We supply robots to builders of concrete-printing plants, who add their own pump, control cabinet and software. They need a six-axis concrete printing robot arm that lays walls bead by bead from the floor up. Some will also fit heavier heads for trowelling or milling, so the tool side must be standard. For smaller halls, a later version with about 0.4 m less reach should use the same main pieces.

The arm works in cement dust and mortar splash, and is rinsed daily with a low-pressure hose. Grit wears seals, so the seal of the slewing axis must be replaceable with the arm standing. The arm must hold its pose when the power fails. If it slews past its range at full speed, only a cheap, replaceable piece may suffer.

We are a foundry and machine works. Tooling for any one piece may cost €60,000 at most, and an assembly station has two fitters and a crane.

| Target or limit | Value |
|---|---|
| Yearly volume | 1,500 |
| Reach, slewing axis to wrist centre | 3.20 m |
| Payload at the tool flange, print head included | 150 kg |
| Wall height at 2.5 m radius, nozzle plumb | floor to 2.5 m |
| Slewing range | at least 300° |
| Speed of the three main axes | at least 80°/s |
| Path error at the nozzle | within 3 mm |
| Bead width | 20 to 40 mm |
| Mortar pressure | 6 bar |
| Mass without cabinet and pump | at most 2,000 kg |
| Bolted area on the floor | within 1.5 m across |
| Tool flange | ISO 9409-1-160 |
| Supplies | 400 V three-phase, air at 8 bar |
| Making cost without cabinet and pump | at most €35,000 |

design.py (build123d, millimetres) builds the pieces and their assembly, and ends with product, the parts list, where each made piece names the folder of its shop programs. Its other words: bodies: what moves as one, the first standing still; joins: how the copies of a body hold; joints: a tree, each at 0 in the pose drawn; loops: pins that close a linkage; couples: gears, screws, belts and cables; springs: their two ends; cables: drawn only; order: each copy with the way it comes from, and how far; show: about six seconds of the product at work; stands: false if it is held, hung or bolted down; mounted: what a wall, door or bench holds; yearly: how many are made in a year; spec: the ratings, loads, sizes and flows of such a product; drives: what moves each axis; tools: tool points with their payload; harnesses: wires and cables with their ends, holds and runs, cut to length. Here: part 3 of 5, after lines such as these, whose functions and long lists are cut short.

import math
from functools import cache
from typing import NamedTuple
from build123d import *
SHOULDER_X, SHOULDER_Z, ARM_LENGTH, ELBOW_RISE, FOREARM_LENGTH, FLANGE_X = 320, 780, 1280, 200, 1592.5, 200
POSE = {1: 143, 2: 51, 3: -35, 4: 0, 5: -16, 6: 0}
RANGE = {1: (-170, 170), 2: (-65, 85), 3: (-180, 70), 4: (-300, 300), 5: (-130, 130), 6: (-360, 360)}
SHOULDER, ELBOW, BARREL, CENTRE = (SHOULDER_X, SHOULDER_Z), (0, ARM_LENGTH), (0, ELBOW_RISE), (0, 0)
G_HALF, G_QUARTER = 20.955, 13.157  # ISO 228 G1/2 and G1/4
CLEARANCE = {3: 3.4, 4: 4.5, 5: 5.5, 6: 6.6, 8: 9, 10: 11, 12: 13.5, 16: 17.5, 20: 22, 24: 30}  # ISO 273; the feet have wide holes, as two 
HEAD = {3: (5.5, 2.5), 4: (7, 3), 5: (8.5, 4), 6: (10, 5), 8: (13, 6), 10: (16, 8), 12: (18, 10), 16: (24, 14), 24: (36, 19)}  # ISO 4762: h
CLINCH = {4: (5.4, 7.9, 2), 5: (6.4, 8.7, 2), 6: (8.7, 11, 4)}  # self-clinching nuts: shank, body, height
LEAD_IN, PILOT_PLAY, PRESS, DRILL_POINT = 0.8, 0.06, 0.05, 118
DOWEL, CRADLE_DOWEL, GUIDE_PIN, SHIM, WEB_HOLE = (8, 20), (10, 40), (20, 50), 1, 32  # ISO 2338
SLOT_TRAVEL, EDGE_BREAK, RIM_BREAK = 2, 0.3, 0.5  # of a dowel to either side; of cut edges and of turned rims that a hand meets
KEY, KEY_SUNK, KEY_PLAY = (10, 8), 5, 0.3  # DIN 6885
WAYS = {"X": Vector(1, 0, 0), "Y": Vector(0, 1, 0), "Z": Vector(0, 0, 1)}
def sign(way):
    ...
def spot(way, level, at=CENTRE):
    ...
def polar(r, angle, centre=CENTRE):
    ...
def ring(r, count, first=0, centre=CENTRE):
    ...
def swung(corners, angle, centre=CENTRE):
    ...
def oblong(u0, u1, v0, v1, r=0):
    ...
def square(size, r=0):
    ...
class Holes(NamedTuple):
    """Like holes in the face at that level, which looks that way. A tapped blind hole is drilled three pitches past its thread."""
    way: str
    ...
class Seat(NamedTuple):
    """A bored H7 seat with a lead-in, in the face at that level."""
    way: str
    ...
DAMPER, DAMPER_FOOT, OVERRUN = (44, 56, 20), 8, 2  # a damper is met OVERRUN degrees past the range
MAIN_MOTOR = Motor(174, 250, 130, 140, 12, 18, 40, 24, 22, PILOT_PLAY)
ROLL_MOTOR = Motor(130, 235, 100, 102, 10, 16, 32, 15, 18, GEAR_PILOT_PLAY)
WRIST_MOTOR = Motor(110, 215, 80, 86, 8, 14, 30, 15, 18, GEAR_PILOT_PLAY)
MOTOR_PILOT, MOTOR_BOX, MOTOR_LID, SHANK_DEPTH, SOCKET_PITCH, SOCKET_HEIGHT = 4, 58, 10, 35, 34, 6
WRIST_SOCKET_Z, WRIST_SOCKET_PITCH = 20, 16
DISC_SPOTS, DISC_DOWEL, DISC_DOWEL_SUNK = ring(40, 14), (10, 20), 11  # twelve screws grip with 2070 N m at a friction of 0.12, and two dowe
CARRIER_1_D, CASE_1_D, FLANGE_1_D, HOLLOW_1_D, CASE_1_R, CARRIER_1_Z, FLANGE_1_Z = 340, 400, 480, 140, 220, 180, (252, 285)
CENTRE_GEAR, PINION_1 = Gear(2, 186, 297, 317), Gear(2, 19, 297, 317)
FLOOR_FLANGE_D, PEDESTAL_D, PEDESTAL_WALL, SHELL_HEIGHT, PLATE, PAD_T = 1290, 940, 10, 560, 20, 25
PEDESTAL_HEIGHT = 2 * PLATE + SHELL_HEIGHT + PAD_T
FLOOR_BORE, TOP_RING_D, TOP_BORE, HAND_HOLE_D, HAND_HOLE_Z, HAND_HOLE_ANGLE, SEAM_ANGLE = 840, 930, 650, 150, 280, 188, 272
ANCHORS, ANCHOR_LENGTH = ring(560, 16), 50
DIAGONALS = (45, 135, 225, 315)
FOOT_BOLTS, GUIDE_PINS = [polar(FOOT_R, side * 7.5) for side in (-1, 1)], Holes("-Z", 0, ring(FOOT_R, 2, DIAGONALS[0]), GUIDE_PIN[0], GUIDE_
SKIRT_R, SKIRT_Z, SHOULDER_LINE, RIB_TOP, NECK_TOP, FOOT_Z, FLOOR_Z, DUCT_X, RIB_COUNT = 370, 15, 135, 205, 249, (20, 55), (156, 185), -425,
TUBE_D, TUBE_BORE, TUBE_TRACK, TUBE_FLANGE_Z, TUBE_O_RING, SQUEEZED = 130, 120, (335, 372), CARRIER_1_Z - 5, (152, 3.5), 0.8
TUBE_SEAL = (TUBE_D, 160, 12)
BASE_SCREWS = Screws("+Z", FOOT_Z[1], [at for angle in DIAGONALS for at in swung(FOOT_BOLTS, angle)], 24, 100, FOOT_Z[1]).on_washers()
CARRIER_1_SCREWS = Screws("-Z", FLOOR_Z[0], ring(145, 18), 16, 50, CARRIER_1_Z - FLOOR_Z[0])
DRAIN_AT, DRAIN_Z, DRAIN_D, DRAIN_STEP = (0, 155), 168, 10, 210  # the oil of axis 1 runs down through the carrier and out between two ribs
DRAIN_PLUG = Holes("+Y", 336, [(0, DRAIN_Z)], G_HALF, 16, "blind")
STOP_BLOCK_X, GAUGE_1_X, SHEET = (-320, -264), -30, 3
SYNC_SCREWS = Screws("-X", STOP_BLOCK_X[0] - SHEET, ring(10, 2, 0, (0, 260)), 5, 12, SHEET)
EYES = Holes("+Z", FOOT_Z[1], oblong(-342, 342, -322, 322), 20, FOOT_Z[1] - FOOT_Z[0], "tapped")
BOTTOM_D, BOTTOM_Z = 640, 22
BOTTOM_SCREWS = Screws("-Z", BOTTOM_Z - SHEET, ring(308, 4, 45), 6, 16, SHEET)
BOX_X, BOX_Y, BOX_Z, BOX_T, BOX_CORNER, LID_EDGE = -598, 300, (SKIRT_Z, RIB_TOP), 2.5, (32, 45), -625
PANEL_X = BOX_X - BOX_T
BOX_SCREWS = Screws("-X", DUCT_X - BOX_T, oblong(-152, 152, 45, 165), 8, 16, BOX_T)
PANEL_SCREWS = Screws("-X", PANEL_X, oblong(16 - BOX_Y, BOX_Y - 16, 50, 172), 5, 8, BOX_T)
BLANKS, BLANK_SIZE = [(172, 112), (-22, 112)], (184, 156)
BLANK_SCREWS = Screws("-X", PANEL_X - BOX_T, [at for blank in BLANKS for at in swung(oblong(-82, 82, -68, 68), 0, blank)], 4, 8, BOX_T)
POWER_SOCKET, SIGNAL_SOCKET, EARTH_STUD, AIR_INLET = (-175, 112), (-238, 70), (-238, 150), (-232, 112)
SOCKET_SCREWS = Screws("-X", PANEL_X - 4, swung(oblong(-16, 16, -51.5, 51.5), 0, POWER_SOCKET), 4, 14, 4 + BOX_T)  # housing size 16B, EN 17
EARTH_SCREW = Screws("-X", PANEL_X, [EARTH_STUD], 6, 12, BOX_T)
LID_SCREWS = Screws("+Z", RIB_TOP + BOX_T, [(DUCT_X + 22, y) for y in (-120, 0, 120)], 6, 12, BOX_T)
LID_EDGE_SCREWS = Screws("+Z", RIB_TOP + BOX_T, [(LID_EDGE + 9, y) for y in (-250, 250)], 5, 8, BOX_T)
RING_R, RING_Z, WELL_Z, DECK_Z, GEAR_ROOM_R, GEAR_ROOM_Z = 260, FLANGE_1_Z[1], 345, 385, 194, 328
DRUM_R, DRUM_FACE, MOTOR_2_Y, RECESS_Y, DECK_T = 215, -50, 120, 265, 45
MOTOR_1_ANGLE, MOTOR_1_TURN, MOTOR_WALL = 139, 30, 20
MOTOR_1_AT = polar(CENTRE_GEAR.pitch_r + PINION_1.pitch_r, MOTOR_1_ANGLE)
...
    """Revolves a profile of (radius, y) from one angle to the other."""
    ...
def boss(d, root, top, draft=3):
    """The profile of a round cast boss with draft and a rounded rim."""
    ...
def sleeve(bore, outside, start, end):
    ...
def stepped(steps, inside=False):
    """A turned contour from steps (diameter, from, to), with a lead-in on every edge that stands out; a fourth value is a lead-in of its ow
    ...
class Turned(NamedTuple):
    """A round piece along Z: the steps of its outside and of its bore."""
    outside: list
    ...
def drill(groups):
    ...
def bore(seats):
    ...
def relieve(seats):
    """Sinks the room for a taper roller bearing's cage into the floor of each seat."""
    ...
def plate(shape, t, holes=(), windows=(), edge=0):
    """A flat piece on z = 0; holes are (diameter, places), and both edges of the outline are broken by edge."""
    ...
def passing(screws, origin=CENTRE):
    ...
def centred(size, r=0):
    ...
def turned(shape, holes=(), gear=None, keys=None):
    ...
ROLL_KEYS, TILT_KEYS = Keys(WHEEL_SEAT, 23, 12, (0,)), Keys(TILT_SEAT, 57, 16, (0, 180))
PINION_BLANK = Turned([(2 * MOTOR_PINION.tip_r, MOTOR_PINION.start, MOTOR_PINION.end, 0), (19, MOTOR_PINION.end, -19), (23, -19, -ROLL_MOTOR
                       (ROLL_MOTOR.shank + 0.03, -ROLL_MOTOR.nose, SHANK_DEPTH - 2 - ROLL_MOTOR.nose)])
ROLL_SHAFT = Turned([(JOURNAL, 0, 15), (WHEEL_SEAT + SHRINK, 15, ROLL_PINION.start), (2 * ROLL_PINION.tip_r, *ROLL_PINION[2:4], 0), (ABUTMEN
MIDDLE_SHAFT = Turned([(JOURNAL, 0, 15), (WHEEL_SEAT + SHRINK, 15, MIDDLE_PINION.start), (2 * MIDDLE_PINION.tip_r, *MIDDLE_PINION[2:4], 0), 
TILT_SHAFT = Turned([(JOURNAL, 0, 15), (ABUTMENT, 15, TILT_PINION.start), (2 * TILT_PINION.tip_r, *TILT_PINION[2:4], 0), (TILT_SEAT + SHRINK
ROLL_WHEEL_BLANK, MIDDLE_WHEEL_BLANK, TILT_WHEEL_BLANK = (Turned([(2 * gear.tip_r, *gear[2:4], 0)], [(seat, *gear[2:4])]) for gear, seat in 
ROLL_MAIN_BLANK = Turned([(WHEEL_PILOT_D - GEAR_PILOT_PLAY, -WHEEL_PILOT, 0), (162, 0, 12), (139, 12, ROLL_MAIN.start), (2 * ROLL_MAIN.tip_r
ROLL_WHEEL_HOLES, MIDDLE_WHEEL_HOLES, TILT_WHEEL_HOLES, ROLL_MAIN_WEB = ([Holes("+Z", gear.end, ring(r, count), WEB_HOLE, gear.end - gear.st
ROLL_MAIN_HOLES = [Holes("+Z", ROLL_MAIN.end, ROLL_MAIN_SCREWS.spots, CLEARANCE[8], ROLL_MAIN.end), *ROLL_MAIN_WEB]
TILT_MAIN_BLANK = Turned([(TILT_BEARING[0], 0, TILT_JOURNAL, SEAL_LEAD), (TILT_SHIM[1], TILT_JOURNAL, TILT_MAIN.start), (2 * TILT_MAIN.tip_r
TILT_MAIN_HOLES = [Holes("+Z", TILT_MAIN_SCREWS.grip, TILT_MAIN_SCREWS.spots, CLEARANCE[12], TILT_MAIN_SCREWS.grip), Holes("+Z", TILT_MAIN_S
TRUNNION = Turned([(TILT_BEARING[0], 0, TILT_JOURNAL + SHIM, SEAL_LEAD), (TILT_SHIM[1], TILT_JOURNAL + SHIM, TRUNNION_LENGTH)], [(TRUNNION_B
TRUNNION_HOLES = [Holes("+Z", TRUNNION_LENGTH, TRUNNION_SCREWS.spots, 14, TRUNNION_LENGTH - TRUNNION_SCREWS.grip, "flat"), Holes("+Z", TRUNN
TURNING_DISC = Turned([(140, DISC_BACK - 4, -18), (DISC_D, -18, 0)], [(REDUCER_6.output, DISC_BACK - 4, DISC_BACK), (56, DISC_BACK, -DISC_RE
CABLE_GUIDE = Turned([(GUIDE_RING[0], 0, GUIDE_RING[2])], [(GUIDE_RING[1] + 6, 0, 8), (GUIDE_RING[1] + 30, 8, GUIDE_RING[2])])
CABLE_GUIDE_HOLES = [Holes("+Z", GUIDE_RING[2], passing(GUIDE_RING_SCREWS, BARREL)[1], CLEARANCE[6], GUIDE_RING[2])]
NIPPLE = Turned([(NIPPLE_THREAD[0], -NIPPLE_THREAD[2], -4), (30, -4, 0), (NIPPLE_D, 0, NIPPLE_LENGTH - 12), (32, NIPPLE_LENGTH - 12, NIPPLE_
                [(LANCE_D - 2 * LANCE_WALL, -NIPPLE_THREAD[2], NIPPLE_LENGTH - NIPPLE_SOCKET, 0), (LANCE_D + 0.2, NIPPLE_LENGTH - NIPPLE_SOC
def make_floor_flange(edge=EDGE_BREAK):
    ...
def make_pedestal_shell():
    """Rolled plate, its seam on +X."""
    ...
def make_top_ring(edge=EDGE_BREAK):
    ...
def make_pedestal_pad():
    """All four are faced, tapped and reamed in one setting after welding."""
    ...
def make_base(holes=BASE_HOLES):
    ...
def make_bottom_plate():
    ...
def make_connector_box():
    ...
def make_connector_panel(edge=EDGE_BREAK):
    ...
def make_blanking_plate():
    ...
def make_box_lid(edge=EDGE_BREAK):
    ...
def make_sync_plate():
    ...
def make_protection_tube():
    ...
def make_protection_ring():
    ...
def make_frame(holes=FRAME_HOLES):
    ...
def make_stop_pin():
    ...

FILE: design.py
# ================================================================ arm housing
def make_arm_housing(holes=HOUSING_HOLES):
    with BuildPart() as rooms:  # round the tube shaft and the gears
        # a groove cores out the ring round the rear bearing, above the elbow
        spun("X", [(110, -40), (110, -96, 8), (142, -96, 8), (122, -40)], BARREL)
        split(bisect_by=Plane.XY.offset(115))
        slab("X", -66, 234, disc(2 * BARREL_R - 22, BARREL), edge=14)
        slab("Y", MOTOR_3_Y - 12, 190, oblong(-108, 142, -100, 105, 18), mode=Mode.SUBTRACT)
        slab("X", CASE_FACE + 5, CASE_FLOOR, wrap(GEAR_CASE, CASE_RIM))
        spun("Y", [(0, -200), (166, -200), (166, -104, 10), (156, -88, 10), (156, -64, 12), (120, -38, 12), (120, MOTOR_3_Y), (0, MOTOR_3_Y)], mode=Mode.SUBTRACT)
        slab("X", CASE_FACE, CASE_FACE + 5, wrap(GEAR_CASE, CASE_RIM))
    with BuildPart() as part:
        spun("X", [(0, MOTOR_4_X - 5), (BARREL_R + 22, MOTOR_4_X - 5), (BARREL_R + 4, -50, 60), (BARREL_R, 262, 10), (BARREL_R - 8, 272, 6), (BARREL_R - 8, BARREL_FRONT), (0, BARREL_FRONT)], BARREL)
        spun("Y", [(0, ELBOW_FACE), (ELBOW_R, ELBOW_FACE), (ELBOW_R - 2, -72, 24), (138, MOTOR_3_Y, 10), (0, MOTOR_3_Y)])
        blend("Z", (20, oblong(-150, 160, -132, -30, 30)), (110, oblong(-110, 205, -128, -14, 40)), (185, oblong(-100, 250, -122, -14, 40)))
        blend("X", (CASE_FACE, wrap(GEAR_CASE)), (MOTOR_4_X - 10, wrap(GEAR_CASE, 1)), (MOTOR_4_X - 3, wrap(GEAR_CASE, 8)))
        slab("X", MOTOR_4_X - 8, MOTOR_4_X, swung(square(ROLL_MOTOR.size + 4, 16), 0, MOTOR_4_AT))
        slab("Y", MOTOR_3_Y, 190, oblong(-96, 130, -100, 93, 6), mode=Mode.SUBTRACT)
        slab("Y", ELBOW_FACE - 60, ELBOW_FACE, disc(2 * ELBOW_R + 6), mode=Mode.SUBTRACT)
        slab("X", CASE_BACK, CASE_FACE, wrap(GEAR_CASE, -6), mode=Mode.SUBTRACT)
        # stop lugs of axis 3, lifting lug, and the pads of the air outlet and the cable brackets
        first, last = DAMPERS[3].angles[1] + RANGE[3][1] + OVERRUN - 360, DAMPERS[3].angles[0] + RANGE[3][0] - OVERRUN
        sector([(150, -134), (178, -134), (180, -195, 3), (234, -195, 3), (236, -90, 12), (150, -90)], first, last)
        sector(oblong(174, 250, -200, -136), first + 13, last - 13, mode=Mode.SUBTRACT)
        spun("Z", boss(24, AIR_STUD.level + 12, AIR_STUD.level), *AIR_STUD.spots)
        spun("Y", boss(24, 92, BARREL_BOSSES.level), *BARREL_BOSSES.spots)
        slab("Y", MOTOR_3_Y - 48, ELBOW_EAR_HOLES.level, *map(wrap, ELBOW_EARS), edge=2)
        slab("Y", -10, 10, [(20, 330), (110, 330), (85, 378, 14), (45, 378, 14)], edge=3)
        slab("Z", 320, TOP_BRACKET.level, oblong(195, 235, -36, 24, 8))
        slab("Y", 120, SIDE_BRACKET.level, oblong(195, 235, 182, 242, 8))
        slab("Z", UNDER_BRACKET.level, 95, oblong(CASE_FACE + 4, MOTOR_4_X - 6, 250, 286))
        # rooms: tube shaft, reducer, gears
        spun("X", [(0, CASE_FLOOR), (88, CASE_FLOOR), (88, -70), (80, -55), (80, 130), (104, 190), (104, BARREL_FRONT), (0, BARREL_FRONT)], BARREL, mode=Mode.SUBTRACT)
        add(rooms.part, mode=Mode.SUBTRACT)
        spun("Y", [(0, ELBOW_FACE + ELBOW_SEAT), (143, ELBOW_FACE + ELBOW_SEAT), (143, -70, 4), (112, -50, 6), (108, MOTOR_3_Y - 25), (32, MOTOR_3_Y - 25), (32, MOTOR_3_Y), (0, MOTOR_3_Y)], mode=Mode.SUBTRACT)
        spun("Y", boss(28, MOTOR_3_Y - 20, MOTOR_3_Y - 32), *MOTOR_3_SCREWS.spots)
        slab("Y", -12, 12, disc(20, (65, 358)), mode=Mode.SUBTRACT)
        bore(HOUSING_SEATS)
        relieve(HOUSING_SEATS[6:7])
        drill(holes)
    return part.part


def scallop(screws, circles, top):
    """Drafted notches in a cover's side, down to the seats of its screws."""
    rim, r = wrap(circles).outer_wire(), HEAD[screws.d][0] / 2 + 1
    ways = [rim.closest_points(Vector(*at))[0] - Vector(*at) for at in screws.spots]
    add([lofted(screws.way[-1], [(level, swung(oblong(-half, 30, -half, half, half - 1), math.degrees(math.atan2(out.Y, out.X)), at)) for level, half in ((screws.level, r), (top, r + 1.5))])
         for at, out in zip(screws.spots, ways)], mode=Mode.SUBTRACT)


def ribbed_boss(axis, at, skin, top, ribs):
    """Takes a bearing's boss, with its filleted root and its ribs (angle, length), out of a cover's hollow."""
    up, r, half = math.copysign(1, top - skin), BEARING_BOSS_D / 2, COVER_RIB / 2
    spun(axis, [(0, skin - up), (r + 20, skin - up), (r + 4, skin + 2 * up, 8), (r, top, 2), (0, top)], at, mode=Mode.SUBTRACT)
    flank = [(half + 9, -1), (half + 1, 1, 4), (half, abs(top - skin) - 1.5, 2)]
    section = outline(flank + [(-u, *rest) for u, *rest in reversed(flank)])
    for angle, length in ribs:
        sideways = spot(axis, 0, polar(1, angle + 90))
        add(Solid.extrude(Plane(spot(axis, skin, at), sideways, sideways.cross(WAYS[axis] * up)) * section, spot(axis, 0, polar(length, angle))), mode=Mode.SUBTRACT)


def make_case_cover(holes=CASE_COVER_HOLES):
    with BuildPart() as room:
        blend("X", *((x, wrap(GEAR_CASE, CASE_RIM + inset)) for x, inset in ((CASE_FACE, 0), (CASE_BACK + 14, 2), (CASE_BACK + COVER_WALL, 8))))
        ribbed_boss("X", ROLL_SHAFT_AT, CASE_BACK + COVER_WALL, CASE_CEILING, [(0, 180), (180, 90), *((side * angle, 220) for side in (-1, 1) for angle in (50, 90, 125))])
    with BuildPart() as part:
        blend("X", *((x, wrap(GEAR_CASE, inset)) for x, inset in ((CASE_FACE, 0), (CASE_FACE - 22, 1), (CASE_BACK + 16, 8), (CASE_BACK + 5, 17), (CASE_BACK, 30))))
        add(room.part, mode=Mode.SUBTRACT)
        spun("X", boss(GUIDE_RING[0], CASE_BACK + 4, CASE_CEILING - 4), BARREL)
        spun("X", boss(34, CASE_BACK + 4, CASE_BACK + CASE_PLUGS.depth), *CASE_PLUGS.spots)
        spun("X", boss(138, CASE_CEILING, CASE_CEILING - 8), BARREL, mode=Mode.SUBTRACT)  # the heads of the wheel's screws run here
        spun("X", boss(108, CASE_CEILING, CASE_BACK + COVER_WALL), BARREL, mode=Mode.SUBTRACT)
        scallop(CASE_COVER_SCREWS, GEAR_CASE, CASE_BACK)
        bore(CASE_COVER_SEATS)
        relieve(CASE_COVER_SEATS[:1])
        drill(holes)
    return part.part


def make_cable_guide():
    return turned(CABLE_GUIDE, CABLE_GUIDE_HOLES)


def make_motor_pinion():
    return turned(PINION_BLANK, gear=MOTOR_PINION)


def make_roll_shaft():
    return turned(ROLL_SHAFT, gear=ROLL_PINION, keys=ROLL_KEYS)


def make_roll_wheel():
    return turned(ROLL_WHEEL_BLANK, ROLL_WHEEL_HOLES, ROLL_WHEEL, ROLL_KEYS)


def make_roll_main_wheel():
    return turned(ROLL_MAIN_BLANK, ROLL_MAIN_HOLES, ROLL_MAIN)


# ================================================================ forearm
SEAL_X = BARREL_FRONT - FRONT_SEAL[2]
SHAFT_JOURNALS = stepped([(REAR_BEARING[0], SHAFT_END, 238), (FRONT_BEARING[0], 238, SEAL_X), (FRONT_SEAL[0], SEAL_X, BARREL_FRONT + 4), (250, BARREL_FRONT + 4, 316)])[:-2]
SHAFT_FLANGE = stepped([(2 * JOINT_R, EXTENSION_X[0] - JOINT_T, EXTENSION_X[0], (RIM_BREAK, RIM_BREAK)), (SPIGOT_D - PILOT_PLAY, EXTENSION_X[0], EXTENSION_X[0] + SPIGOT)])
SHAFT_SEATS = [WHEEL_O_RING_SEAT, Seat("-X", SHAFT_END + WHEEL_O_RING_SEAT.depth, CENTRE, WHEEL_PILOT_D, WHEEL_PILOT + 1 - WHEEL_O_RING_SEAT.depth)]
SHAFT_BORE = [(45, SHAFT_END), (45, -72, 10), (66, -50, 10), (66, 244, 20), (99, 326, 20), (96, 485, 40), (87, 570, 40), (87, 605, 10), (82, 620, 10), (82, EXTENSION_X[0] + SPIGOT)]


def flange_root(x):
    """The turned step behind a flange whose face lies at x."""
    return [(TUBE_R, x - JOINT_T - 5), (TUBE_R + 1, x - JOINT_T - 3), (TUBE_R + 1, x - JOINT_T)]


def make_tube_shaft(holes=SHAFT_HOLES):
    with BuildPart() as part:
        spun("X", [(0, SHAFT_END), *SHAFT_JOURNALS, (125, 316, 5), (108, 324, 10), (104, 490, 200), (TUBE_R, 570, 200), *flange_root(EXTENSION_X[0]), *SHAFT_FLANGE, (0, EXTENSION_X[0] + SPIGOT)])
        for side in (-1, 1):
            blend("Y", *((side * y, swung([(u * grow, v * grow, r * grow) for u, v, r in HATCH_OUTLINE], 0, (HATCH_X, 0))) for y, grow in ((80, 1.16), (HATCH_Y, 1.06))))
            blend("Y", *((side * y, swung(centred(size, 13), 0, TUBE_PAD_AT)) for y, size in ((88, (60, 40)), (TUBE_PAD_Y, (52, 30)))))
        spun("X", [(0, SHAFT_END), *SHAFT_BORE, (0, EXTENSION_X[0] + SPIGOT)], mode=Mode.SUBTRACT)
        slab("Y", -HATCH_Y, HATCH_Y, swung(centred((104, 66), 24), 0, (HATCH_X, 0)), mode=Mode.SUBTRACT)
        bore(SHAFT_SEATS)
        drill(holes)
    return part.part


def make_hatch():
    return plate(HATCH_OUTLINE, SHEET, [passing(HATCH_SCREWS[0], (HATCH_X, 0))])


EXTENSION_FLANGE = stepped([(2 * JOINT_R, EXTENSION_X[1] - JOINT_T, EXTENSION_X[1], (RIM_BREAK, RIM_BREAK)), (SPIGOT_D - PILOT_PLAY, EXTENSION_X[1], EXTENSION_X[1] + SPIGOT)])
COLLAR_RIM = [(COLLAR_R - RIM_BREAK, EXTENSION_X[0]), (COLLAR_R, EXTENSION_X[0] + RIM_BREAK)]
EXTENSION_SEATS, EXTENSION_BORE = [Seat("-X", EXTENSION_X[0], CENTRE, SPIGOT_D, SPIGOT + 1)], 166


def make_extension(holes=EXTENSION_HOLES):
    start, end = EXTENSION_X
    with BuildPart() as part:
        spun("X", [(EXTENSION_BORE / 2, start), *COLLAR_RIM, (COLLAR_R, start + COLLAR_T - 4, 8), (TUBE_R, start + COLLAR_T + 2, 12), *flange_root(end), *EXTENSION_FLANGE, (EXTENSION_BORE / 2, end + SPIGOT)])
        spun("X", [(0, start + 10), (80, start + 10), (TUBE_R, start + 16, 6), (TUBE_R, start + 34, 10), (TUBE_R - 7, start + 48, 20), (TUBE_R - 7, end - 30, 20), (80, end - 10), (0, end - 10)], mode=Mode.SUBTRACT)
        for stud in RING_STUDS:
            spun("Y", boss(32, stud.level - sign(stud.way) * 10, stud.level), *stud.spots)
        bore(EXTENSION_SEATS)
        drill(holes)
        if holes:
            with Locations(*(Rot(angle, 0, 0) for angle in COLLAR_HOLE_ANGLES)):
                drill([COLLAR_HOLE])
    return part.part


# ================================================================ wrist
FORK_ROWS = [(FORK_X + 26, -111, 111, 111, 104), (-480, -124, 124, 113, 85), (-440, -134, 130, 112, 58), (-380, -140, 131, 112, 44), (-310, -140, 131, 112, 40), (-250, -140, 131, 111, 40), (-196, -140, 131, 110, 40)]  # x, right y, left y, half height, corner
FORK_ROOM = [(-505, -95, 104, 102, 92), (-480, -95, 112, 105, 74), (-440, -95, 112, 104, 46), (-380, -95, 112, 104, 24), (THROAT_X - 9, -95, 112, 103, 22)]

def make_fork(holes=FORK_HOLES):
    stops = DAMPERS[5]
    with BuildPart() as block:  # between the dampers
        sector([(130, -GAP - 2), (190, -GAP - 2), (186, stops.backing, 3), (131, stops.backing, 3)], stops.angles[0] + 2, stops.angles[1] - 2)
        slab("Y", -GAP - 2, 0, *stops.beds, mode=Mode.SUBTRACT)
    with BuildPart() as part:
        spun("X", [(0, FORK_X), (JOINT_R, FORK_X), (JOINT_R, FORK_X + 32, 5), (0, FORK_X + 40)])
        blend("X", *((x, oblong(right, left, -half, half, r)) for x, right, left, half, r in FORK_ROWS), ruled=False)
        blend("Y", (GEAR_FACE, wrap(GEAR_CHEEK)), (-GAP - 10, wrap(GEAR_CHEEK, 1)), (-GAP, wrap(GEAR_CHEEK, 10)))
        blend("Y", (CABLE_FACE, wrap(CABLE_CHEEK)), (GAP + 8, wrap(CABLE_CHEEK, 1)), (GAP, wrap(CABLE_CHEEK, 8)))
        slab("Z", -150, 150, oblong(THROAT_X, 300, -GAP, GAP, 60), mode=Mode.SUBTRACT)
        for side in (-1, 1):
            spun("Y", boss(TILT_BEARING[1], side * TILT_SHOULDER, side * (TILT_SHOULDER - TILT_SEAL[2])))
        add(block.part)
        # rooms: gears, cables, motor 5 and the neck
        slab("Y", GEAR_FACE, -CHEEK_FLOOR, wrap(GEAR_CHEEK, GEAR_RIM), mode=Mode.SUBTRACT)
        slab("Y", CHEEK_FLOOR, CABLE_FACE, wrap(CABLE_CHEEK, GEAR_RIM), mode=Mode.SUBTRACT)
        slab("Y", -GAP, CABLE_FACE, [(-478, -78, 70), (THROAT_X - 14, -78, 14), (THROAT_X - 14, 78, 14), (-478, 78, 70)], mode=Mode.SUBTRACT)
        blend("X", *((x, oblong(right, left, -half, half, r)) for x, right, left, half, r in FORK_ROOM), mode=Mode.SUBTRACT)
        spun("X", [(0, FORK_X), (80, FORK_X), (80, NECK_X - NECK_WALL), (NECK_HOLE / 2, NECK_X - NECK_WALL), (NECK_HOLE / 2, NECK_X), (80, NECK_X, 6), (93, FORK_X + 32, 8), (93, -490), (0, -490)], mode=Mode.SUBTRACT)
        slab("Y", 6 - CHEEK_FLOOR, -GAP, oblong(-462, -412, -52, 8, 14), mode=Mode.SUBTRACT)
        spine = outline([(0, 34), (-285, 34, 10), (-285, 58, 10), (-375, 58, 6), (-375, 150), (-500, 150), (-500, -150), (-375, -150), (-375, -58, 6), (-285, -58, 10), (-285, -34, 10), (0, -34)])
        slab("Y", -CHEEK_FLOOR - 2, -CHEEK_WEB, wrap(GEAR_CHEEK, 12) - [disc(TILT_BEARING[1] + 24), spine, *(disc(24, at) for at in DAMPERS[5].screws.spots)], mode=Mode.SUBTRACT)
        slab("Y", CHEEK_WEB, CHEEK_FLOOR, outline(oblong(-300, -82, -76, 76, 14)) - outline(oblong(THROAT_X - 9, -212, -18, 18, 6)), mode=Mode.SUBTRACT)
        slab("Y", CHEEK_BRACKET.level, CHEEK_FLOOR, oblong(-300, -200, -30, 30), mode=Mode.SUBTRACT)
        bore(FORK_SEATS)
        relieve(FORK_SEATS[6:8])
        drill(holes)
    return part.part


def make_gear_cover(holes=GEAR_COVER_HOLES):
    """It carries two bearings, and so lies metal to metal on the fork."""
    face, skin = GEAR_FACE, GEAR_BACK + COVER_WALL
    with BuildPart() as room:
        blend("Y", *((y, wrap(GEAR_CHEEK, GEAR_RIM + inset)) for y, inset in ((face, 0), (GEAR_CEILING - 5, 2), (skin, 30))))
        ribbed_boss("Y", TILT_SHAFT_AT, skin, GEAR_CEILING, [(side * angle, 150) for side in (-1, 1) for angle in (65, 98, 130)])
        ribbed_boss("Y", MIDDLE_SHAFT_AT, skin, GEAR_CEILING, [(0, TILT_SHAFT_AT[0] - MIDDLE_SHAFT_AT[0]), (100, 100), (-100, 100)])
    with BuildPart() as part:
        blend("Y", *((y, wrap(GEAR_CHEEK, inset)) for y, inset in ((face, 0), (face - 20, 1), (face - 32, 6), (face - 41, 16), (GEAR_BACK, 50))))
        add(room.part, mode=Mode.SUBTRACT)
        spun("Y", boss(26, GEAR_BACK + 4, GEAR_BACK + GEAR_PLUGS.depth), *GEAR_PLUGS.spots)
        scallop(GEAR_COVER_SCREWS, GEAR_CHEEK, GEAR_BACK)
        for at, d in ((CENTRE, 136), (TILT_SHAFT_AT, 84), (MIDDLE_SHAFT_AT, 62)):
            spun("Y", [(0, GEAR_BACK), (d / 2 + 2, GEAR_BACK), (d / 2, GEAR_BACK + 2), (0, GEAR_BACK + 2)], at, mode=Mode.SUBTRACT)
        blend("Y", *((y, swung(centred(size, 4), 0, (-362, 0))) for y, size in ((GEAR_BACK, (14, 48)), (GEAR_BACK + 1.5, (11, 45)))), mode=Mode.SUBTRACT)
        bore(GEAR_COVER_SEATS)
        relieve(GEAR_COVER_SEATS)
        drill(holes)
    return part.part


def make_cable_cover(holes=CABLE_COVER_HOLES):
    face = CABLE_FACE + GASKET
    with BuildPart() as part:
        blend("Y", *((y, wrap(CABLE_CHEEK, inset)) for y, inset in ((face, 0), (face + 14, 1), (CABLE_BACK - 12, 9), (CABLE_BACK - 3, 19), (CABLE_BACK, 30))))
        blend("Y", (face, wrap(CABLE_CHEEK, GEAR_RIM)), (CABLE_BACK - 14, wrap(CABLE_CHEEK, GEAR_RIM + 2)), (CABLE_BACK - CABLE_COVER_WALL, wrap(CABLE_CHEEK, GEAR_RIM + 8)), mode=Mode.SUBTRACT)
        spun("Y", boss(24, CABLE_BACK - CABLE_COVER_WALL / 2, CABLE_BACK - COVER_PLUGS.depth), *COVER_PLUGS.spots)
        spun("Y", boss(14, CABLE_BACK - CABLE_COVER_WALL / 2, CABLE_BACK - COVER_PLUGS.depth), *CABLE_COVER_HOLES[-1].spots)
        scallop(CABLE_COVER_SCREWS, CABLE_CHEEK, CABLE_BACK)
        drill(holes)
    return part.part


def make_boot():
    lip, outer, rim = WRIST_MOTOR.size / 2 - RUBBER_SQUEEZE, BOOT_R + BOOT_WALL, BOOT_SEAT.d / 2 + RUBBER_SQUEEZE
    with BuildPart() as part:
        spun("Z", [(BOOT_R, lip), (outer, lip), (outer, BOOT_END), (BOOT_MOUTH / 2, BOOT_END), (BOOT_MOUTH / 2, BOOT_END - BOOT_WALL), (BOOT_R, BOOT_END - BOOT_WALL)])
        spun("Z", [(BOOT_R + 1, BOOT_WEB[0]), (rim - 1, BOOT_WEB[0]), (rim, BOOT_WEB[0] + 2), (rim, BOOT_SEAT.level), (rim - 5, BOOT_SEAT.level), (rim - 5.5, BOOT_WEB[1], 1), (BOOT_R + 1, BOOT_WEB[1])])
    return part.part


def make_cable_gasket():
    return plate(wrap(CABLE_CHEEK), GASKET_SHEET, [passing(CABLE_COVER_SCREWS)], [wrap(CABLE_CHEEK, GEAR_RIM)])


def make_middle_shaft():
    return turned(MIDDLE_SHAFT, gear=MIDDLE_PINION)


def make_middle_wheel():
    return turned(MIDDLE_WHEEL_BLANK, MIDDLE_WHEEL_HOLES, MIDDLE_WHEEL)


def make_tilt_shaft():
    return turned(TILT_SHAFT, gear=TILT_PINION, keys=TILT_KEYS)


def make_tilt_wheel():
    return turned(TILT_WHEEL_BLANK, TILT_WHEEL_HOLES, TILT_WHEEL, TILT_KEYS)


def make_tilt_main_wheel():
    return turned(TILT_MAIN_BLANK, TILT_MAIN_HOLES, TILT_MAIN)


def make_trunnion():
    return turned(TRUNNION, TRUNNION_HOLES)


def make_tilt_housing(holes=TILT_HOLES):
    with BuildPart() as part:
        spun("X", [(0, MOTOR_6_X), (80, MOTOR_6_X, 6), (TILT_R - 1, 85, 40), (TILT_R, TILT_FRONT), (0, TILT_FRONT)])
        slab("Y", 2 - TILT_HALF, TILT_HALF - 2, wrap([(0, 0, 70), (85, 0, 36)]), edge=6)
        slab("Y", -TILT_HALF, TILT_HALF, disc(122))
        slab("Y", -TILT_HALF, TILT_LUG_T - TILT_HALF, [(*polar(r, side * TILT_LUG_ANGLE), 2) for side in (-1, 1) for r in TILT_LUG_R[::side]])
        spun("Z", boss(26, TILT_R - 8, TILT_PLUG.level), *TILT_PLUG.spots)
        slab("Z", -100, 100, oblong(-100, MOTOR_6_X, -WRIST_MOTOR.size / 2 - 2, BOOT_SEAT.level - BOOT_SEAT.depth), mode=Mode.SUBTRACT)
        spun("X", [(0, MOTOR_6_X), (22, MOTOR_6_X), (22, 41), (58, 41, 10), (79, 57, 20), (86, 85, 20), (86, 94, 6), (80, 106, 4), (80, TILT_FRONT - 12), (0, TILT_FRONT - 12)], mode=Mode.SUBTRACT)
        slab("Y", TILT_PILOT + 8 - TILT_HALF, -WRIST_MOTOR.size / 2 - 1, disc(36), mode=Mode.SUBTRACT)
        slab("Y", WRIST_MOTOR.size / 2 + 1, BOOT_SEAT.level - BOOT_SEAT.depth, disc(BOOT_SEAT.d + 2), mode=Mode.SUBTRACT)
        bore(TILT_SEATS)
        drill(holes)
    return part.part


def make_turning_disc():
    return turned(TURNING_DISC, [*DISC_HOLES, DISC_SLOT])


# ================================================================ tool and hose holders
def make_tool_plate():
    return plate(disc(DISC_D), TOOL_PLATE_T, [passing(TOOL_SCREWS), (12, TOOL_CIRCLE[:1]), (30, [CENTRE])])


def make_tool_tube():
    size, wall = TOOL_TUBE
    return plate(square(size, 2 * wall), END_PLATE_Z - TOOL_PLATE_T, windows=[square(size - 2 * wall, wall)])


def make_end_plate():
    return plate(centred(CLAMP, 4), TOOL_PLATE_T, [(CLAMP_SCREWS.d, CLAMP_SCREWS.spots)])


CLAMP_HOLES = [Holes("+Z", CLAMP[2], CLAMP_SCREWS.spots, CLEARANCE[8], CLAMP[2] - CLAMP_GAP)]


def make_clamp_half():
    with BuildPart() as part:
        slab("Z", CLAMP_GAP, CLAMP[2], centred(CLAMP))
        slab("X", -CLAMP[0] / 2, CLAMP[0] / 2, disc(VALVE_D), mode=Mode.SUBTRACT)
        drill(CLAMP_HOLES)
    return part.part


def make_lance():
    return plate(disc(LANCE_D), LANCE_LENGTH, [(LANCE_D - 2 * LANCE_WALL, [CENTRE])])


def make_inlet_elbow():
    up, over = (leg + ELBOW_BEND for leg in ELBOW_LEGS)
    with BuildPart() as part:
        with BuildLine(Plane.XZ):
            FilletPolyline((0, 0), (0, up), (over, up), radius=ELBOW_BEND)
        with BuildSketch():
            Circle(LANCE_D / 2)
            Circle(LANCE_D / 2 - LANCE_WALL, mode=Mode.SUBTRACT)
        sweep()
    return part.part


def make_nipple():
    flats, start, end = NIPPLE_FLATS
    with BuildPart() as part:
        add(turned(NIPPLE))
        slab("Z", start, end, *(swung(oblong(flats / 2, NIPPLE_D, -NIPPLE_D, NIPPLE_D), angle) for angle in (0, 180)), mode=Mode.SUBTRACT)
    return part.part


def make_holder(sizes):
    """A ring along X on a stem that ends on z = 0, with the hole of an M8 heat-set insert."""
    outside, inside, width, height, aside = sizes
    with BuildPart() as part:
        slab("Z", 0, height, centred((width, 28)))
        slab("X", -width / 2, width / 2, disc(outside, (aside, height)))
        spun("X", [(0, -width / 2), (inside / 2 + 3, -width / 2), (inside / 2, 3 - width / 2), (inside / 2, width / 2 - 3), (inside / 2 + 3, width / 2), (0, width / 2)], (aside, height), mode=Mode.SUBTRACT)
        drill([Holes("-Z", 0, [CENTRE], 9, 17)])
    return part.part


# ================================================================ bought parts
@cache
def make_screw(d, length):
    head, key = HEAD[d]
    with BuildPart() as part:
        spun("Z", [(0, -length), (d / 2, -length), (d / 2, 0), (head / 2, 0), (head / 2, 0.9 * d), (head / 2 - 0.1 * d, d), (0, d)])
        slab("Z", 0.45 * d, d, ring(key / math.sqrt(3), 6), mode=Mode.SUBTRACT)
    return part.part


@cache
def make_ring(inside, outside, width):
    """Washers, bushes, inserts, pins and caps."""
    with BuildPart() as part:
        spun("Z", sleeve(inside, outside, 0, width))
    return part.part


def make_dowel(size=DOWEL):
    return turned(Turned([(size[0], 0, size[1])]))


def make_key(length):
    return plate(oblong(0, KEY[1], -KEY[0] / 2, KEY[0] / 2, 0.4), length)


def make_port_plug(port=SPARE_PORT, head=(22, 4)):
    return turned(Turned([(port.d, -port.depth, 0, 0), (head[0], 0, head[1])]))


def make_stud(d, length):
    with BuildPart() as part:
        spun("Z", sleeve(0, d, -length, 0))
    return part.part


@cache
def make_clinch_nut(d):
    shank, body, height = CLINCH[d]
    return turned(Turned([(shank, -0.9, 0, 0), (body, 0, height, 0)], [(d, -0.9, height, 0)]))


def make_insert():
    with BuildPart() as part:
        spun("Z", sleeve(8, 9, -12, 0))
    return part.part


def make_nut(d, flats, height):
    return plate(ring(flats / math.sqrt(3), 6), height, [(d, [CENTRE])])


@cache
def make_bearing_ring(sizes, outer):
    """The inner ring carries the rolling elements as a ridge, the outer ring their groove."""
    inside, outside, width = sizes
    middle, ridge, gap = (inside + outside) / 4, (outside - inside) / 16, 0.05 if outer else 0
    race = [(middle - ridge + gap, 0), (middle - ridge + gap, 0.2 * width), (middle + ridge + gap, 0.35 * width), (middle + ridge + gap, 0.65 * width), (middle - ridge + gap, 0.8 * width), (middle - ridge + gap, width)]
    rim = (outside if outer else inside) / 2
    with BuildPart() as part:
        spun("Z", [*race, (rim, width), (rim, 0)])
    return part.part


def make_seal(sizes):
    inside, outside, width = sizes
    with BuildPart() as part:
        spun("Z", [(outside / 2, 0), (outside / 2, width), (inside / 2 + 2, width), (inside / 2, 4), (inside / 2, 3), (inside / 2 + 3, 2), (inside / 2 + 4, width - 3), (outside / 2 - 3, width - 3), (outside / 2 - 3, 0)])
    return part.part


def make_o_ring(inside, cord):
    with BuildPart() as part:
        Torus((inside + cord) / 2, cord / 2)
    return part.part


def make_oil_plug(d):
    with BuildPart() as part:
        spun("Z", [(0, -12), (d / 2, -12), (d / 2, 0), (d / 2 + 3, 0), (d / 2 + 3, 4, 1), (0, 4)])
        slab("Z", -3, 4, ring(0.27 * d, 6), mode=Mode.SUBTRACT)
    return part.part


def make_lifting_eye():
    """DIN 580 M20."""
    with BuildPart() as part:
        spun("Z", [(0, -30), (10, -30), (10, 0), (20, 0), (20, 5), (12, 13), (0, 13)])
        with Locations(Plane.XZ.shift_origin((0, 0, 36.5))):
            Torus(28, 8)
    return part.part


def make_damper():
    """Polyurethane on a steel foot, with one sunk screw."""
    with BuildPart() as part:
        slab("Z", 0, DAMPER[2], centred(DAMPER, 7))
        fillet(part.edges().group_by(Axis.Z)[-1], 3)
        drill([Holes("+Z", DAMPER[2], [CENTRE], CLEARANCE[8], DAMPER[2]), Holes("+Z", DAMPER[2], [CENTRE], 15, DAMPER[2] - DAMPER_FOOT)])
    return part.part


def motor_outline(motor, inset=0):
    """Square, with the corners fluted for the screws."""
    half, flute = motor.size / 2 - inset, motor.bolt_square / 2 - HEAD[motor.bolt][0] / 2 - 3
    return [corner for angle in range(0, 360, 90) for corner in swung([(half, flute - 4, 3), (flute, flute, 9), (flute - 4, half, 3)], angle)]


def motor_levels(motor):
    """Ends of the magnet drum, the brake and the resolver."""
    box = motor.length - MOTOR_BOX
    return (36, box - 44), (box - 36, box - 4), (box + 4, box + 26)


def socket_spots(motor):
    """The mouths of the power and feedback sockets on the motor's +X side."""
    if motor == WRIST_MOTOR:
        return [(motor.size / 2, side * WRIST_SOCKET_PITCH / 2, WRIST_SOCKET_Z) for side in (1, -1)]
    return [(motor.size / 2 + SOCKET_HEIGHT, side * SOCKET_PITCH / 2, motor.length - (MOTOR_BOX + MOTOR_LID) / 2) for side in (1, -1)]


@cache
def make_motor_stator(motor):
    half, box, (drum, brake, resolver) = motor.size / 2, motor.length - MOTOR_BOX, motor_levels(motor)
    with BuildPart() as part:
        slab("Z", 0, motor.flange, square(motor.size, 14))
        slab("Z", motor.flange, 40, motor_outline(motor))
        slab("Z", 40, box, motor_outline(motor, 2))
        slab("Z", box, motor.length - MOTOR_LID, motor_outline(motor))
        slab("Z", 42, box - 22, *(swung(oblong(half - 4, half, side * half * 0.36 + k * 6 - 1.5, side * half * 0.36 + k * 6 + 1.5), angle) for angle in range(0, 360, 90) for side in (-1, 1) for k in (-1, 0, 1)), mode=Mode.SUBTRACT)
        spun("Z", [(0, -MOTOR_PILOT), *stepped([(motor.pilot - motor.pilot_play, -MOTOR_PILOT, 2)]), (0, 2)])
        spun("Z", sleeve(motor.pilot + 5, motor.pilot + 13, 0, 2.4), mode=Mode.SUBTRACT)
        if motor != WRIST_MOTOR:
            slab("X", half - 1, half + SOCKET_HEIGHT, swung(centred((70, 38), 18), 0, (0, socket_spots(motor)[0][2])))
            slab("X", half + SOCKET_HEIGHT, half + SOCKET_HEIGHT + 3, *(disc(7, at) for at in ring(14, 2, 90, (0, socket_spots(motor)[0][2]))))
        journal = motor.shaft / 2 + 0.05
        spun("Z", [(0, -MOTOR_PILOT), (journal, -MOTOR_PILOT), (journal, drum[0] - 0.2), (0.5 * half + 1, drum[0] - 0.2), (0.5 * half + 1, brake[0]), (0.66 * half, brake[0]), (0.66 * half, brake[1]), (0.3 * half, brake[1]),
                   (0.3 * half, resolver[0]), (0.66 * half, resolver[0]), (0.66 * half, motor.length), (0, motor.length)], mode=Mode.SUBTRACT)
        drill([Holes("+Z", motor.flange, square(motor.bolt_square), CLEARANCE[motor.bolt], motor.flange)])
    return part.part


@cache
def make_motor_lid(motor):
    half = motor.size / 2
    with BuildPart() as part:
        slab("Z", motor.length - MOTOR_LID, motor.length, motor_outline(motor), edge=2)
        slab("Z", motor.length, motor.length + 3, *(disc(8.5, at) for angle in range(0, 360, 90) for at in swung([(half - 9, side * 0.42 * half) for side in (-1, 1)], angle)))
    return part.part


@cache
def make_motor_rotor(motor):
    drum, _, resolver = motor_levels(motor)
    floor = SHANK_DEPTH - motor.nose
    return turned(Turned([(motor.shaft, -motor.nose, drum[0]), (motor.size / 2, *drum), (24, drum[1], resolver[1])], [(motor.shank, -motor.nose, floor), (0, floor, resolver[1])]))


@cache
def make_motor_brake(motor):
    levels = motor_levels(motor)[1]
    return turned(Turned([(0.66 * motor.size, *levels)], [(24.1, *levels)]))


@cache
def make_motor_resolver(motor):
    levels = motor_levels(motor)[2]
    return turned(Turned([(62, *levels)], [(24.6, *levels)]))


def make_reducer_case(reducer):
    end = reducer.length - 25
    return turned(Turned([(reducer.body - PILOT_PLAY, 10, reducer.flange_from), (reducer.flange, reducer.flange_from, reducer.flange_to), (reducer.body - PILOT_PLAY, reducer.flange_to, end)],
                         [(reducer.output + 0.1, 10, reducer.flange_from, 0), (reducer.output + 16.1, reducer.flange_from, end - 15, 0), (reducer.output + 0.1, end - 15, end, 0)]),
                  [Holes("+Z", reducer.flange_to, reducer.case_spots, CLEARANCE[reducer.case_bolt], reducer.flange_to - reducer.flange_from)])


def output_threads(reducer):
    return Holes("-Z", 0, [(u, -v) for u, v in reducer.output_spots], reducer.output_bolt, 2 * reducer.output_bolt + 3)


INPUT_GEAR_D = 28


def make_reducer_carrier(reducer):
    """Output carrier with the band of its cycloid discs, and the spur gears of its three crankshafts."""
    end, crank_r = reducer.length - 25, 0.22 * reducer.output
    with BuildPart() as part:
        add(turned(Turned([(reducer.output - PILOT_PLAY, 0, reducer.flange_from + 0.1), (reducer.output + 16, reducer.flange_from + 0.1, end - 15.1, 0), (reducer.output - PILOT_PLAY, end - 15.1, end)], [(0, 0, 35), (36, 35, end)])))
        spun("Z", [(0, end), (8, end), (8, end + 3), (crank_r - INPUT_GEAR_D / 2 - 0.2, end + 3), (crank_r - INPUT_GEAR_D / 2 - 0.2, end + 19), (0, end + 19)], *ring(crank_r, 3, 90))
        drill([output_threads(reducer), Holes("-Z", 0, reducer.dowel_spots, DISC_DOWEL[0], DISC_DOWEL_SUNK)])
    return part.part


def make_input_gear(motor, reach, d=INPUT_GEAR_D):
    """Sold with its reducer and pressed into the motor's shaft; reach is from the motor's flange to its tip."""
    return turned(Turned([(d, -reach, 20 - reach), (26, 20 - reach, -motor.nose), (motor.shank + 0.03, -motor.nose, SHANK_DEPTH - 2 - motor.nose)]))


CASE_1_THREADS = Holes("+Z", FLANGE_1_Z[1], CASE_1_SCREWS.spots, 16, FLANGE_1_Z[1] - FLANGE_1_Z[0])
CARRIER_1_THREADS = Holes("-Z", CARRIER_1_Z, CARRIER_1_SCREWS.spots, 16, 32)


def make_case_1():
    return turned(Turned([(CASE_1_D, 192, FLANGE_1_Z[0]), (FLANGE_1_D, *FLANGE_1_Z), (CASE_1_D - PILOT_PLAY, FLANGE_1_Z[1], 295)], [(CARRIER_1_D + 0.1, 192, 215, 0), (CARRIER_1_D + 20.1, 215, 270, 0), (CARRIER_1_D + 0.1, 270, 295, 0)]),
                  [CASE_1_THREADS, FRONT_1_SCREWS.through(), Holes("-Z", FLANGE_1_Z[0], FRONT_1_SCREWS.spots, 26, FRONT_1_SCREWS.level - FLANGE_1_Z[0])])


def make_carrier_1():
    return turned(Turned([(CARRIER_1_D - PILOT_PLAY, CARRIER_1_Z, 215.1), (CARRIER_1_D + 20, 215.1, 269.9, 0), (CARRIER_1_D - PILOT_PLAY, 269.9, 294)], [(HOLLOW_1_D, CARRIER_1_Z, 265), (170.1, 265, 294)]), [CARRIER_1_THREADS, Holes("-Z", CARRIER_1_Z, [DRAIN_AT], DRAIN_D, 294 - CARRIER_1_Z)])


def make_centre_gear():
    return turned(Turned([(170, 265.1, CENTRE_GEAR.start), (2 * CENTRE_GEAR.pitch_r - 0.4, *CENTRE_GEAR[2:4])], [(HOLLOW_1_D, 265.1, CENTRE_GEAR.end)]))


SOCKET_INSERT = (34, 80)


def make_power_socket():
    """Bulkhead housing of the heavy-duty connector; the panel's face is z = 0."""
    with BuildPart() as part:
        slab("Z", 0, 4, centred((44, 113), 5))
        slab("Z", 4, 26, centred((43, 93), 6))
        slab("Z", -14, 40, centred(SOCKET_INSERT, 3))
        slab("Z", 12, 24, oblong(21, 25, -30, 30), oblong(-25, -21, -30, 30))
        slab("Z", 20, 24, [(-9, -45), (-9, -60), (-13, -78, 2), (-4, -78, 1), (0, -68, 1), (4, -78, 1), (13, -78, 2), (9, -60), (9, -45)])  # the locking lever's grip
        drill([Holes("+Z", 4, passing(SOCKET_SCREWS, POWER_SOCKET)[1], CLEARANCE[4], 4)])
    return part.part


HOOD_TOP, SIGNAL_PLUG_TOP = 118, 78


def make_power_plug():
    with BuildPart() as part:
        blend("Z", (26, centred((43, 93), 6)), (66, centred((43, 93), 6)), (92, centred((42, 56), 6)))
        slab("Z", 26, 42, centred([side - PRESS for side in SOCKET_INSERT], 3), mode=Mode.SUBTRACT)
        slab("Z", 92, 104, ring(22, 6, 30))
        spun("Z", boss(34, 104, HOOD_TOP))
    return part.part


REAR_HOOD, REAR_HOOD_FLANGE, GLAND_Z, GLAND_END, SIGNAL_HOOD = 88, 7, -52, 54, (-45, -BOX_T - 4)
HOOD_THREADS = Holes("+Z", -BOX_T, passing(SOCKET_SCREWS, POWER_SOCKET)[1], SOCKET_SCREWS.d, REAR_HOOD_FLANGE)


def make_power_hood():
    with BuildPart() as part:
        slab("Z", -BOX_T - REAR_HOOD_FLANGE, -BOX_T, centred((44, 113), 5))
        slab("Z", -REAR_HOOD, -BOX_T, centred((43, 93), 6))
        slab("X", 20, 42, ring(31, 6, 30, (0, GLAND_Z)))
        spun("X", boss(48, 42, GLAND_END), (0, GLAND_Z))
        slab("Z", 3 - REAR_HOOD, -BOX_T, centred((37, 87), 3), mode=Mode.SUBTRACT)
        drill([HOOD_THREADS])
    return part.part


def make_signal_hood():
    end, face = SIGNAL_HOOD
    return turned(Turned([(16, end, end + 12), (24, end + 12, face)], [(0, end, end + 15), (20, end + 15, face, 0)]))


def make_signal_socket():
    return turned(Turned([(20, -14, 0), (30, 0, 4), (23, 4, 18)]))


def make_signal_plug():
    return turned(Turned([(28, 6, 34), (24, 34, 64), (16, 64, SIGNAL_PLUG_TOP)], [(23, 6, 18), (0, 18, SIGNAL_PLUG_TOP)]))


AIR_UNION, AIR_PORT = (-22, 12), (20, 12)  # the ends of the inlet; the outlet's ports, beside and above its stud

def make_air_inlet():
    return turned(Turned([(14, AIR_UNION[0], 0), (19, 0, AIR_UNION[1])], [(4, *AIR_UNION)]))


def make_air_outlet():
    half, height = AIR_PORT
    with BuildPart() as part:
        spun("Z", [(0, -8), (3, -8), (3, 0), (6, 0), (6, height), (0, height)])
        spun("Y", sleeve(0, 15, -half, half), (0, height))
        spun("Y", sleeve(0, 4, -half, half), (0, height), mode=Mode.SUBTRACT)
    return part.part


def make_grommet(d, wall, bundle):
    """Its flange lies on the wall, its lip behind it."""
    return turned(Turned([(d + 5, -wall - 3, -wall), (d + 1, -wall, 0), (d + 14, 0, 5)], [(bundle, -wall - 3, 5)]))


@cache
def make_saddle(bundle):
    """A steel saddle with its slit rubber sleeve."""
    middle, half = BUNDLE[bundle] / 2 + SADDLE_WALL, SADDLE_WIDTH / 2
    with BuildPart() as part:
        slab("Z", 0, SADDLE_WALL, centred((SADDLE_WIDTH, BRACKET_HEAD[1]), 4))
        slab("X", -half, half, disc(2 * middle, (0, middle)), oblong(-middle, middle, 0, middle))
        slab("X", -half, half, disc(BUNDLE[bundle], (0, middle)), mode=Mode.SUBTRACT)
        drill([SADDLE_SCREWS.through()])
    return part.part


BATTERY = (34, 54, 20)


def make_battery():
    return plate(centred(BATTERY, 8), BATTERY[2])


def make_pinch_valve():
    half, thread, depth = VALVE_LENGTH / 2, NIPPLE_THREAD[0], NIPPLE_THREAD[2] + PIPE_GAP
    with BuildPart() as part:
        add(turned(Turned([(VALVE_D + 8, -half, -CLAMP[0] / 2 - 1), (VALVE_D, -CLAMP[0] / 2 - 1, CLAMP[0] / 2 + 1), (VALVE_D + 8, CLAMP[0] / 2 + 1, half)],
                          [(thread, -half, depth - half, 0), (LANCE_D - 2 * LANCE_WALL, depth - half, half - depth, 0), (thread, half - depth, half, 0)])))
        slab("Y", VALVE_D / 2, VALVE_D / 2 + 22, disc(11, (0, half - 7)))
    return part.part


def make_hose_coupling():
    d, length = COUPLING
    with BuildPart() as part:
        add(turned(Turned([(d, 0, 30), (d - 12, 30, 38), (d - 6, 38, length)], [(NIPPLE_THREAD[0], 0, NIPPLE_THREAD[2] + PIPE_GAP, 0), (LANCE_D - 2 * LANCE_WALL, NIPPLE_THREAD[2] + PIPE_GAP, length, 0)])))
        slab("X", -5, 5, *([(side * y, z, r) for y, z, r in ((20, 74, 0), (34, 74, 4), (36, 24, 2), (31, 24, 2), (29, 60, 2), (20, 60, 0))] for side in (-1, 1)))  # cam levers
    return part.part


PEDESTAL = Location()
BASE = Pos(0, 0, PEDESTAL_HEIGHT)
FRAME = BASE * Rot(0, 0, POSE[1])
ARM = FRAME * Pos(SHOULDER_X, 0, SHOULDER_Z) * Rot(0, POSE[2], 0)
HOUSING = ARM * Pos(0, 0, ARM_LENGTH) * Rot(0, POSE[3], 0)
FOREARM = HOUSING * Pos(0, 0, ELBOW_RISE) * Rot(POSE[4], 0, 0)
WRIST = FOREARM * Pos(FOREARM_LENGTH, 0, 0)
TILT = WRIST * Rot(0, POSE[5], 0)
TOOL = TILT * Rot(POSE[6], 0, 0) * Plane((FLANGE_X, 0, 0), (0, 0, 1), (1, 0, 0)).location
CAN = FRAME * Pos(PIVOT[0], BALANCER_Y, PIVOT[1]) * Rot(0, -BALANCER_TILT, 0)


def seated(link, way, level, at=CENTRE, angle=0):
    """Where a piece stands whose Z points that way and whose X points along angle."""
    return link * Plane(spot(way, level, at), spot(way, 0, polar(1, angle)), WAYS[way[-1]] * sign(way)).location


MOTOR = {1: seated(FRAME, "+Z", DECK_Z, MOTOR_1_AT, MOTOR_1_TURN), 2: seated(FRAME, "+Y", MOTOR_2_Y, SHOULDER, 180), 3: seated(HOUSING, "+Y", MOTOR_3_Y),
         4: seated(HOUSING, "+X", MOTOR_4_X, MOTOR_4_AT, 270), 5: seated(WRIST, "+Y", -GAP, MOTOR_5_AT, 180), 6: seated(TILT, "-X", MOTOR_6_X)}
MOTOR_TYPE = {1: MAIN_MOTOR, 2: MAIN_MOTOR, 3: MAIN_MOTOR, 4: ROLL_MOTOR, 5: WRIST_MOTOR, 6: WRIST_MOTOR}
REDUCER = {2: seated(FRAME, "+Y", OUTPUT_2_Y, SHOULDER), 3: seated(HOUSING, "+Y", OUTPUT_3_Y), 6: seated(TILT, "-X", OUTPUT_6_X)}
POCKET_Y = SHAFT_BEARING[2] - CHEEK_FLOOR
ROLL_CLUSTER = seated(HOUSING, "-X", CASE_FLOOR + SHAFT_BEARING[2], ROLL_SHAFT_AT, ROLL_ANGLE)
TILT_CLUSTER, MIDDLE_CLUSTER = (seated(WRIST, "-Y", POCKET_Y, at, 180) for at in (TILT_SHAFT_AT, MIDDLE_SHAFT_AT))
SHAFT_BEARINGS = [cluster * Pos(0, 0, z) for cluster, shaft in ((ROLL_CLUSTER, ROLL_SHAFT), (TILT_CLUSTER, TILT_SHAFT), (MIDDLE_CLUSTER, MIDDLE_SHAFT)) for z in (0, shaft.outside[-1][1])]
TILT_BEARINGS = [seated(WRIST, way, sign(way) * (CHEEK_FLOOR - TILT_BEARING[2])) for way in ("-Y", "+Y")]
CRADLE_BEARINGS = [seated(CAN, way, sign(way) * TRUNNION_Y[0]) for way in ("+Y", "-Y")]
LINK_EYE = seated(CAN, "+Y", -LINK_BEARING[2] / 2, (BALANCER_SPAN, 0))
VALVE = seated(TOOL, "+X", 0, (0, LANCE_Z), 270)
NIPPLE_REACH = VALVE_LENGTH / 2 + NIPPLE_LENGTH - NIPPLE_SOCKET
INLET = VALVE * Pos(ELBOW_LEGS[1] + ELBOW_BEND + NIPPLE_LENGTH - NIPPLE_SOCKET, 0, NIPPLE_REACH + ELBOW_LEGS[0] + ELBOW_BEND) * Rot(0, 90, 0)
NIPPLES, NECK_ENTRY = [seated(VALVE, "-Z", -VALVE_LENGTH / 2), seated(VALVE, "+Z", VALVE_LENGTH / 2), seated(INLET, "-Z", 0)], seated(WRIST, "+X", NECK_X)
HOLDERS = [seated(CAN, "+Y", CAN_LUG_T / 2, CAN_LUG), seated(FRAME, "+Y", LUG_Y[1], HOSE_LUG, 4)]
HOSE_RINGS = [seated(FOREARM, stud.way, stud.level, stud.spots[0]) for stud in RING_STUDS]
POWER_INLET, SIGNAL_INLET = seated(BASE, "-X", PANEL_X, POWER_SOCKET), seated(BASE, "-X", PANEL_X, SIGNAL_SOCKET)
AIR_IN, AIR_OUT, RECESS_ENTRY = seated(BASE, "-X", PANEL_X, AIR_INLET), seated(HOUSING, *AIR_STUD[:2], *AIR_STUD.spots), seated(FRAME, "+Y", RECESS_FLOOR, RECESS_ENTRY_AT)
BATTERY_PLACE, O_RING_CORD = seated(FRAME, "-Y", COVER_Y + FOAM, BATTERY_AT), 3
BRACKETS = [(BASE, "base", BASE_BRACKET), (FRAME, "frame", WELL_BRACKET), (FRAME, "frame", DECK_BRACKET), (ARM, "lower arm", HUB_2_BRACKET), (ARM, "lower arm", HUB_3_BRACKET), (HOUSING, "arm housing", TOP_BRACKET),
            (HOUSING, "arm housing", SIDE_BRACKET), (HOUSING, "arm housing", UNDER_BRACKET), (WRIST, "forearm", CHEEK_BRACKET)]
SADDLES = {bracket: link * bracket.place * bracket_head(bracket.height) for link, _, bracket in BRACKETS}

if __name__ == "__main__":
    assembly = Compound(children=[
        PEDESTAL * make_floor_flange(),  # Floor flange-1
        seated(PEDESTAL, "+Z", PLATE, angle=SEAM_ANGLE) * make_pedestal_shell(),  # Pedestal shell-1
        Pos(0, 0, PLATE + SHELL_HEIGHT) * make_top_ring(),  # Pedestal top ring-1
        *[seated(BASE, "+Z", -PAD_T, angle=angle) * make_pedestal_pad() for angle in DIAGONALS],  # Pedestal pad
        *[Pos(*at, ANCHOR_LENGTH) * make_stud(20, ANCHOR_LENGTH) for at in ANCHORS],  # Floor anchor
        *[Pos(*at, PLATE) * make_nut(20, 30, 18) for at in ANCHORS],  # Anchor nut

        BASE * make_base(),  # Base-1
        *[seated(BASE, "+Z", -PAD_T, at) * make_dowel(GUIDE_PIN) for at in GUIDE_PINS.spots],  # Guide pin
        seated(BASE, *DRAIN_PLUG[:2], *DRAIN_PLUG.spots) * make_oil_plug(G_HALF),  # Drain plug-1
        seated(BASE, "+X", SYNC_SCREWS.level) * make_sync_plate(),  # Sync plate-1
        *SYNC_SCREWS.on(BASE),  # Sync plate screw
        *BASE_SCREWS.washers(BASE),  # Base washer
        *BASE_SCREWS.on(BASE),  # Base screw
        *[seated(BASE, "+Z", EYES.level, at, angle) * make_lifting_eye() for at, angle in zip(EYES.spots, (50, 150, 50, 150))],  # Lifting eye
        seated(BASE, "+Z", BOTTOM_Z - SHEET) * make_bottom_plate(),  # Bottom plate-1
        *BOTTOM_SCREWS.on(BASE),  # Bottom plate screw
        BASE * make_connector_box(),  # Connector box-1
        *PANEL_SCREWS.nuts(BASE, BOX_T),  # Box nut
        *BOX_SCREWS.on(BASE),  # Box screw
        BASE * make_connector_panel(),  # Connector panel-1
        *BLANK_SCREWS.nuts(BASE, BOX_T),  # Panel nut
        *LID_EDGE_SCREWS.nuts(BASE, BOX_T),  # Lid nut
        *PANEL_SCREWS.on(BASE),  # Panel screw
        *[seated(BASE, "-X", PANEL_X, at) * make_blanking_plate() for at in BLANKS],  # Blanking plate
        *BLANK_SCREWS.on(BASE),  # Blanking screw
        POWER_INLET * make_power_socket(),  # Power socket-1
        POWER_INLET * make_power_hood(),  # Power socket hood-1
        *SOCKET_SCREWS.on(BASE),  # Socket screw
        POWER_INLET * make_power_plug(),  # Power plug-1
        SIGNAL_INLET * make_signal_socket(),  # Signal socket-1
        SIGNAL_INLET * Pos(0, 0, -BOX_T - 4) * make_nut(20, 24, 4),  # Socket nut-1
        SIGNAL_INLET * make_signal_hood(),  # Signal socket hood-1
        SIGNAL_INLET * make_signal_plug(),  # Signal plug-1
        AIR_IN * make_air_inlet(),  # Air inlet-1
        AIR_IN * Pos(0, 0, -BOX_T - 4) * make_nut(14, 17, 4),  # Air inlet nut-1
        *EARTH_SCREW.on(BASE),  # Earth screw
        seated(BASE, "+X", BOX_X, EARTH_STUD) * make_nut(6, 10, 5.2),  # Earth nut-1
        seated(BASE, "+Z", RIB_TOP) * make_box_lid(),  # Box lid-1
        *LID_SCREWS.on(BASE),  # Lid screw
        *LID_EDGE_SCREWS.on(BASE),  # Lid edge screw
        BASE * make_protection_tube(),  # Protection tube-1
        seated(BASE, "+Z", (TUBE_FLANGE_Z + CARRIER_1_Z) / 2) * make_o_ring(*TUBE_O_RING),  # Protection tube seal-1
        BASE * make_carrier_1(),  # Axis 1 reducer carrier-1
        FRAME * make_case_1(),  # Axis 1 reducer case-1
        FRAME * make_centre_gear(),  # Axis 1 centre gear-1
        MOTOR[1] * make_input_gear(MAIN_MOTOR, DECK_Z - PINION_1.start, 2 * PINION_1.pitch_r),  # Axis 1 input gear-1
        *CARRIER_1_SCREWS.on(BASE),  # Axis 1 carrier screw
        *CASE_1_SCREWS.on(FRAME),  # Axis 1 case screw
        *CASE_1_SCREWS.washers(FRAME),  # Axis 1 case washer
        *FRONT_1_SCREWS.on(FRAME),  # Axis 1 front screw

        FRAME * make_frame(),  # Frame-1
        seated(FRAME, "+Z", SEAL_COLLAR_Z - TUBE_SEAL[2]) * make_seal(TUBE_SEAL),  # Axis 1 seal-1
        BASE * make_protection_ring(),  # Protection ring-1
        seated(FRAME, "+Z", 0, STOP_PIN_AT) * make_stop_pin(),  # Stop pin-1
        *STOP_PIN_SCREW.on(FRAME),  # Stop pin screw
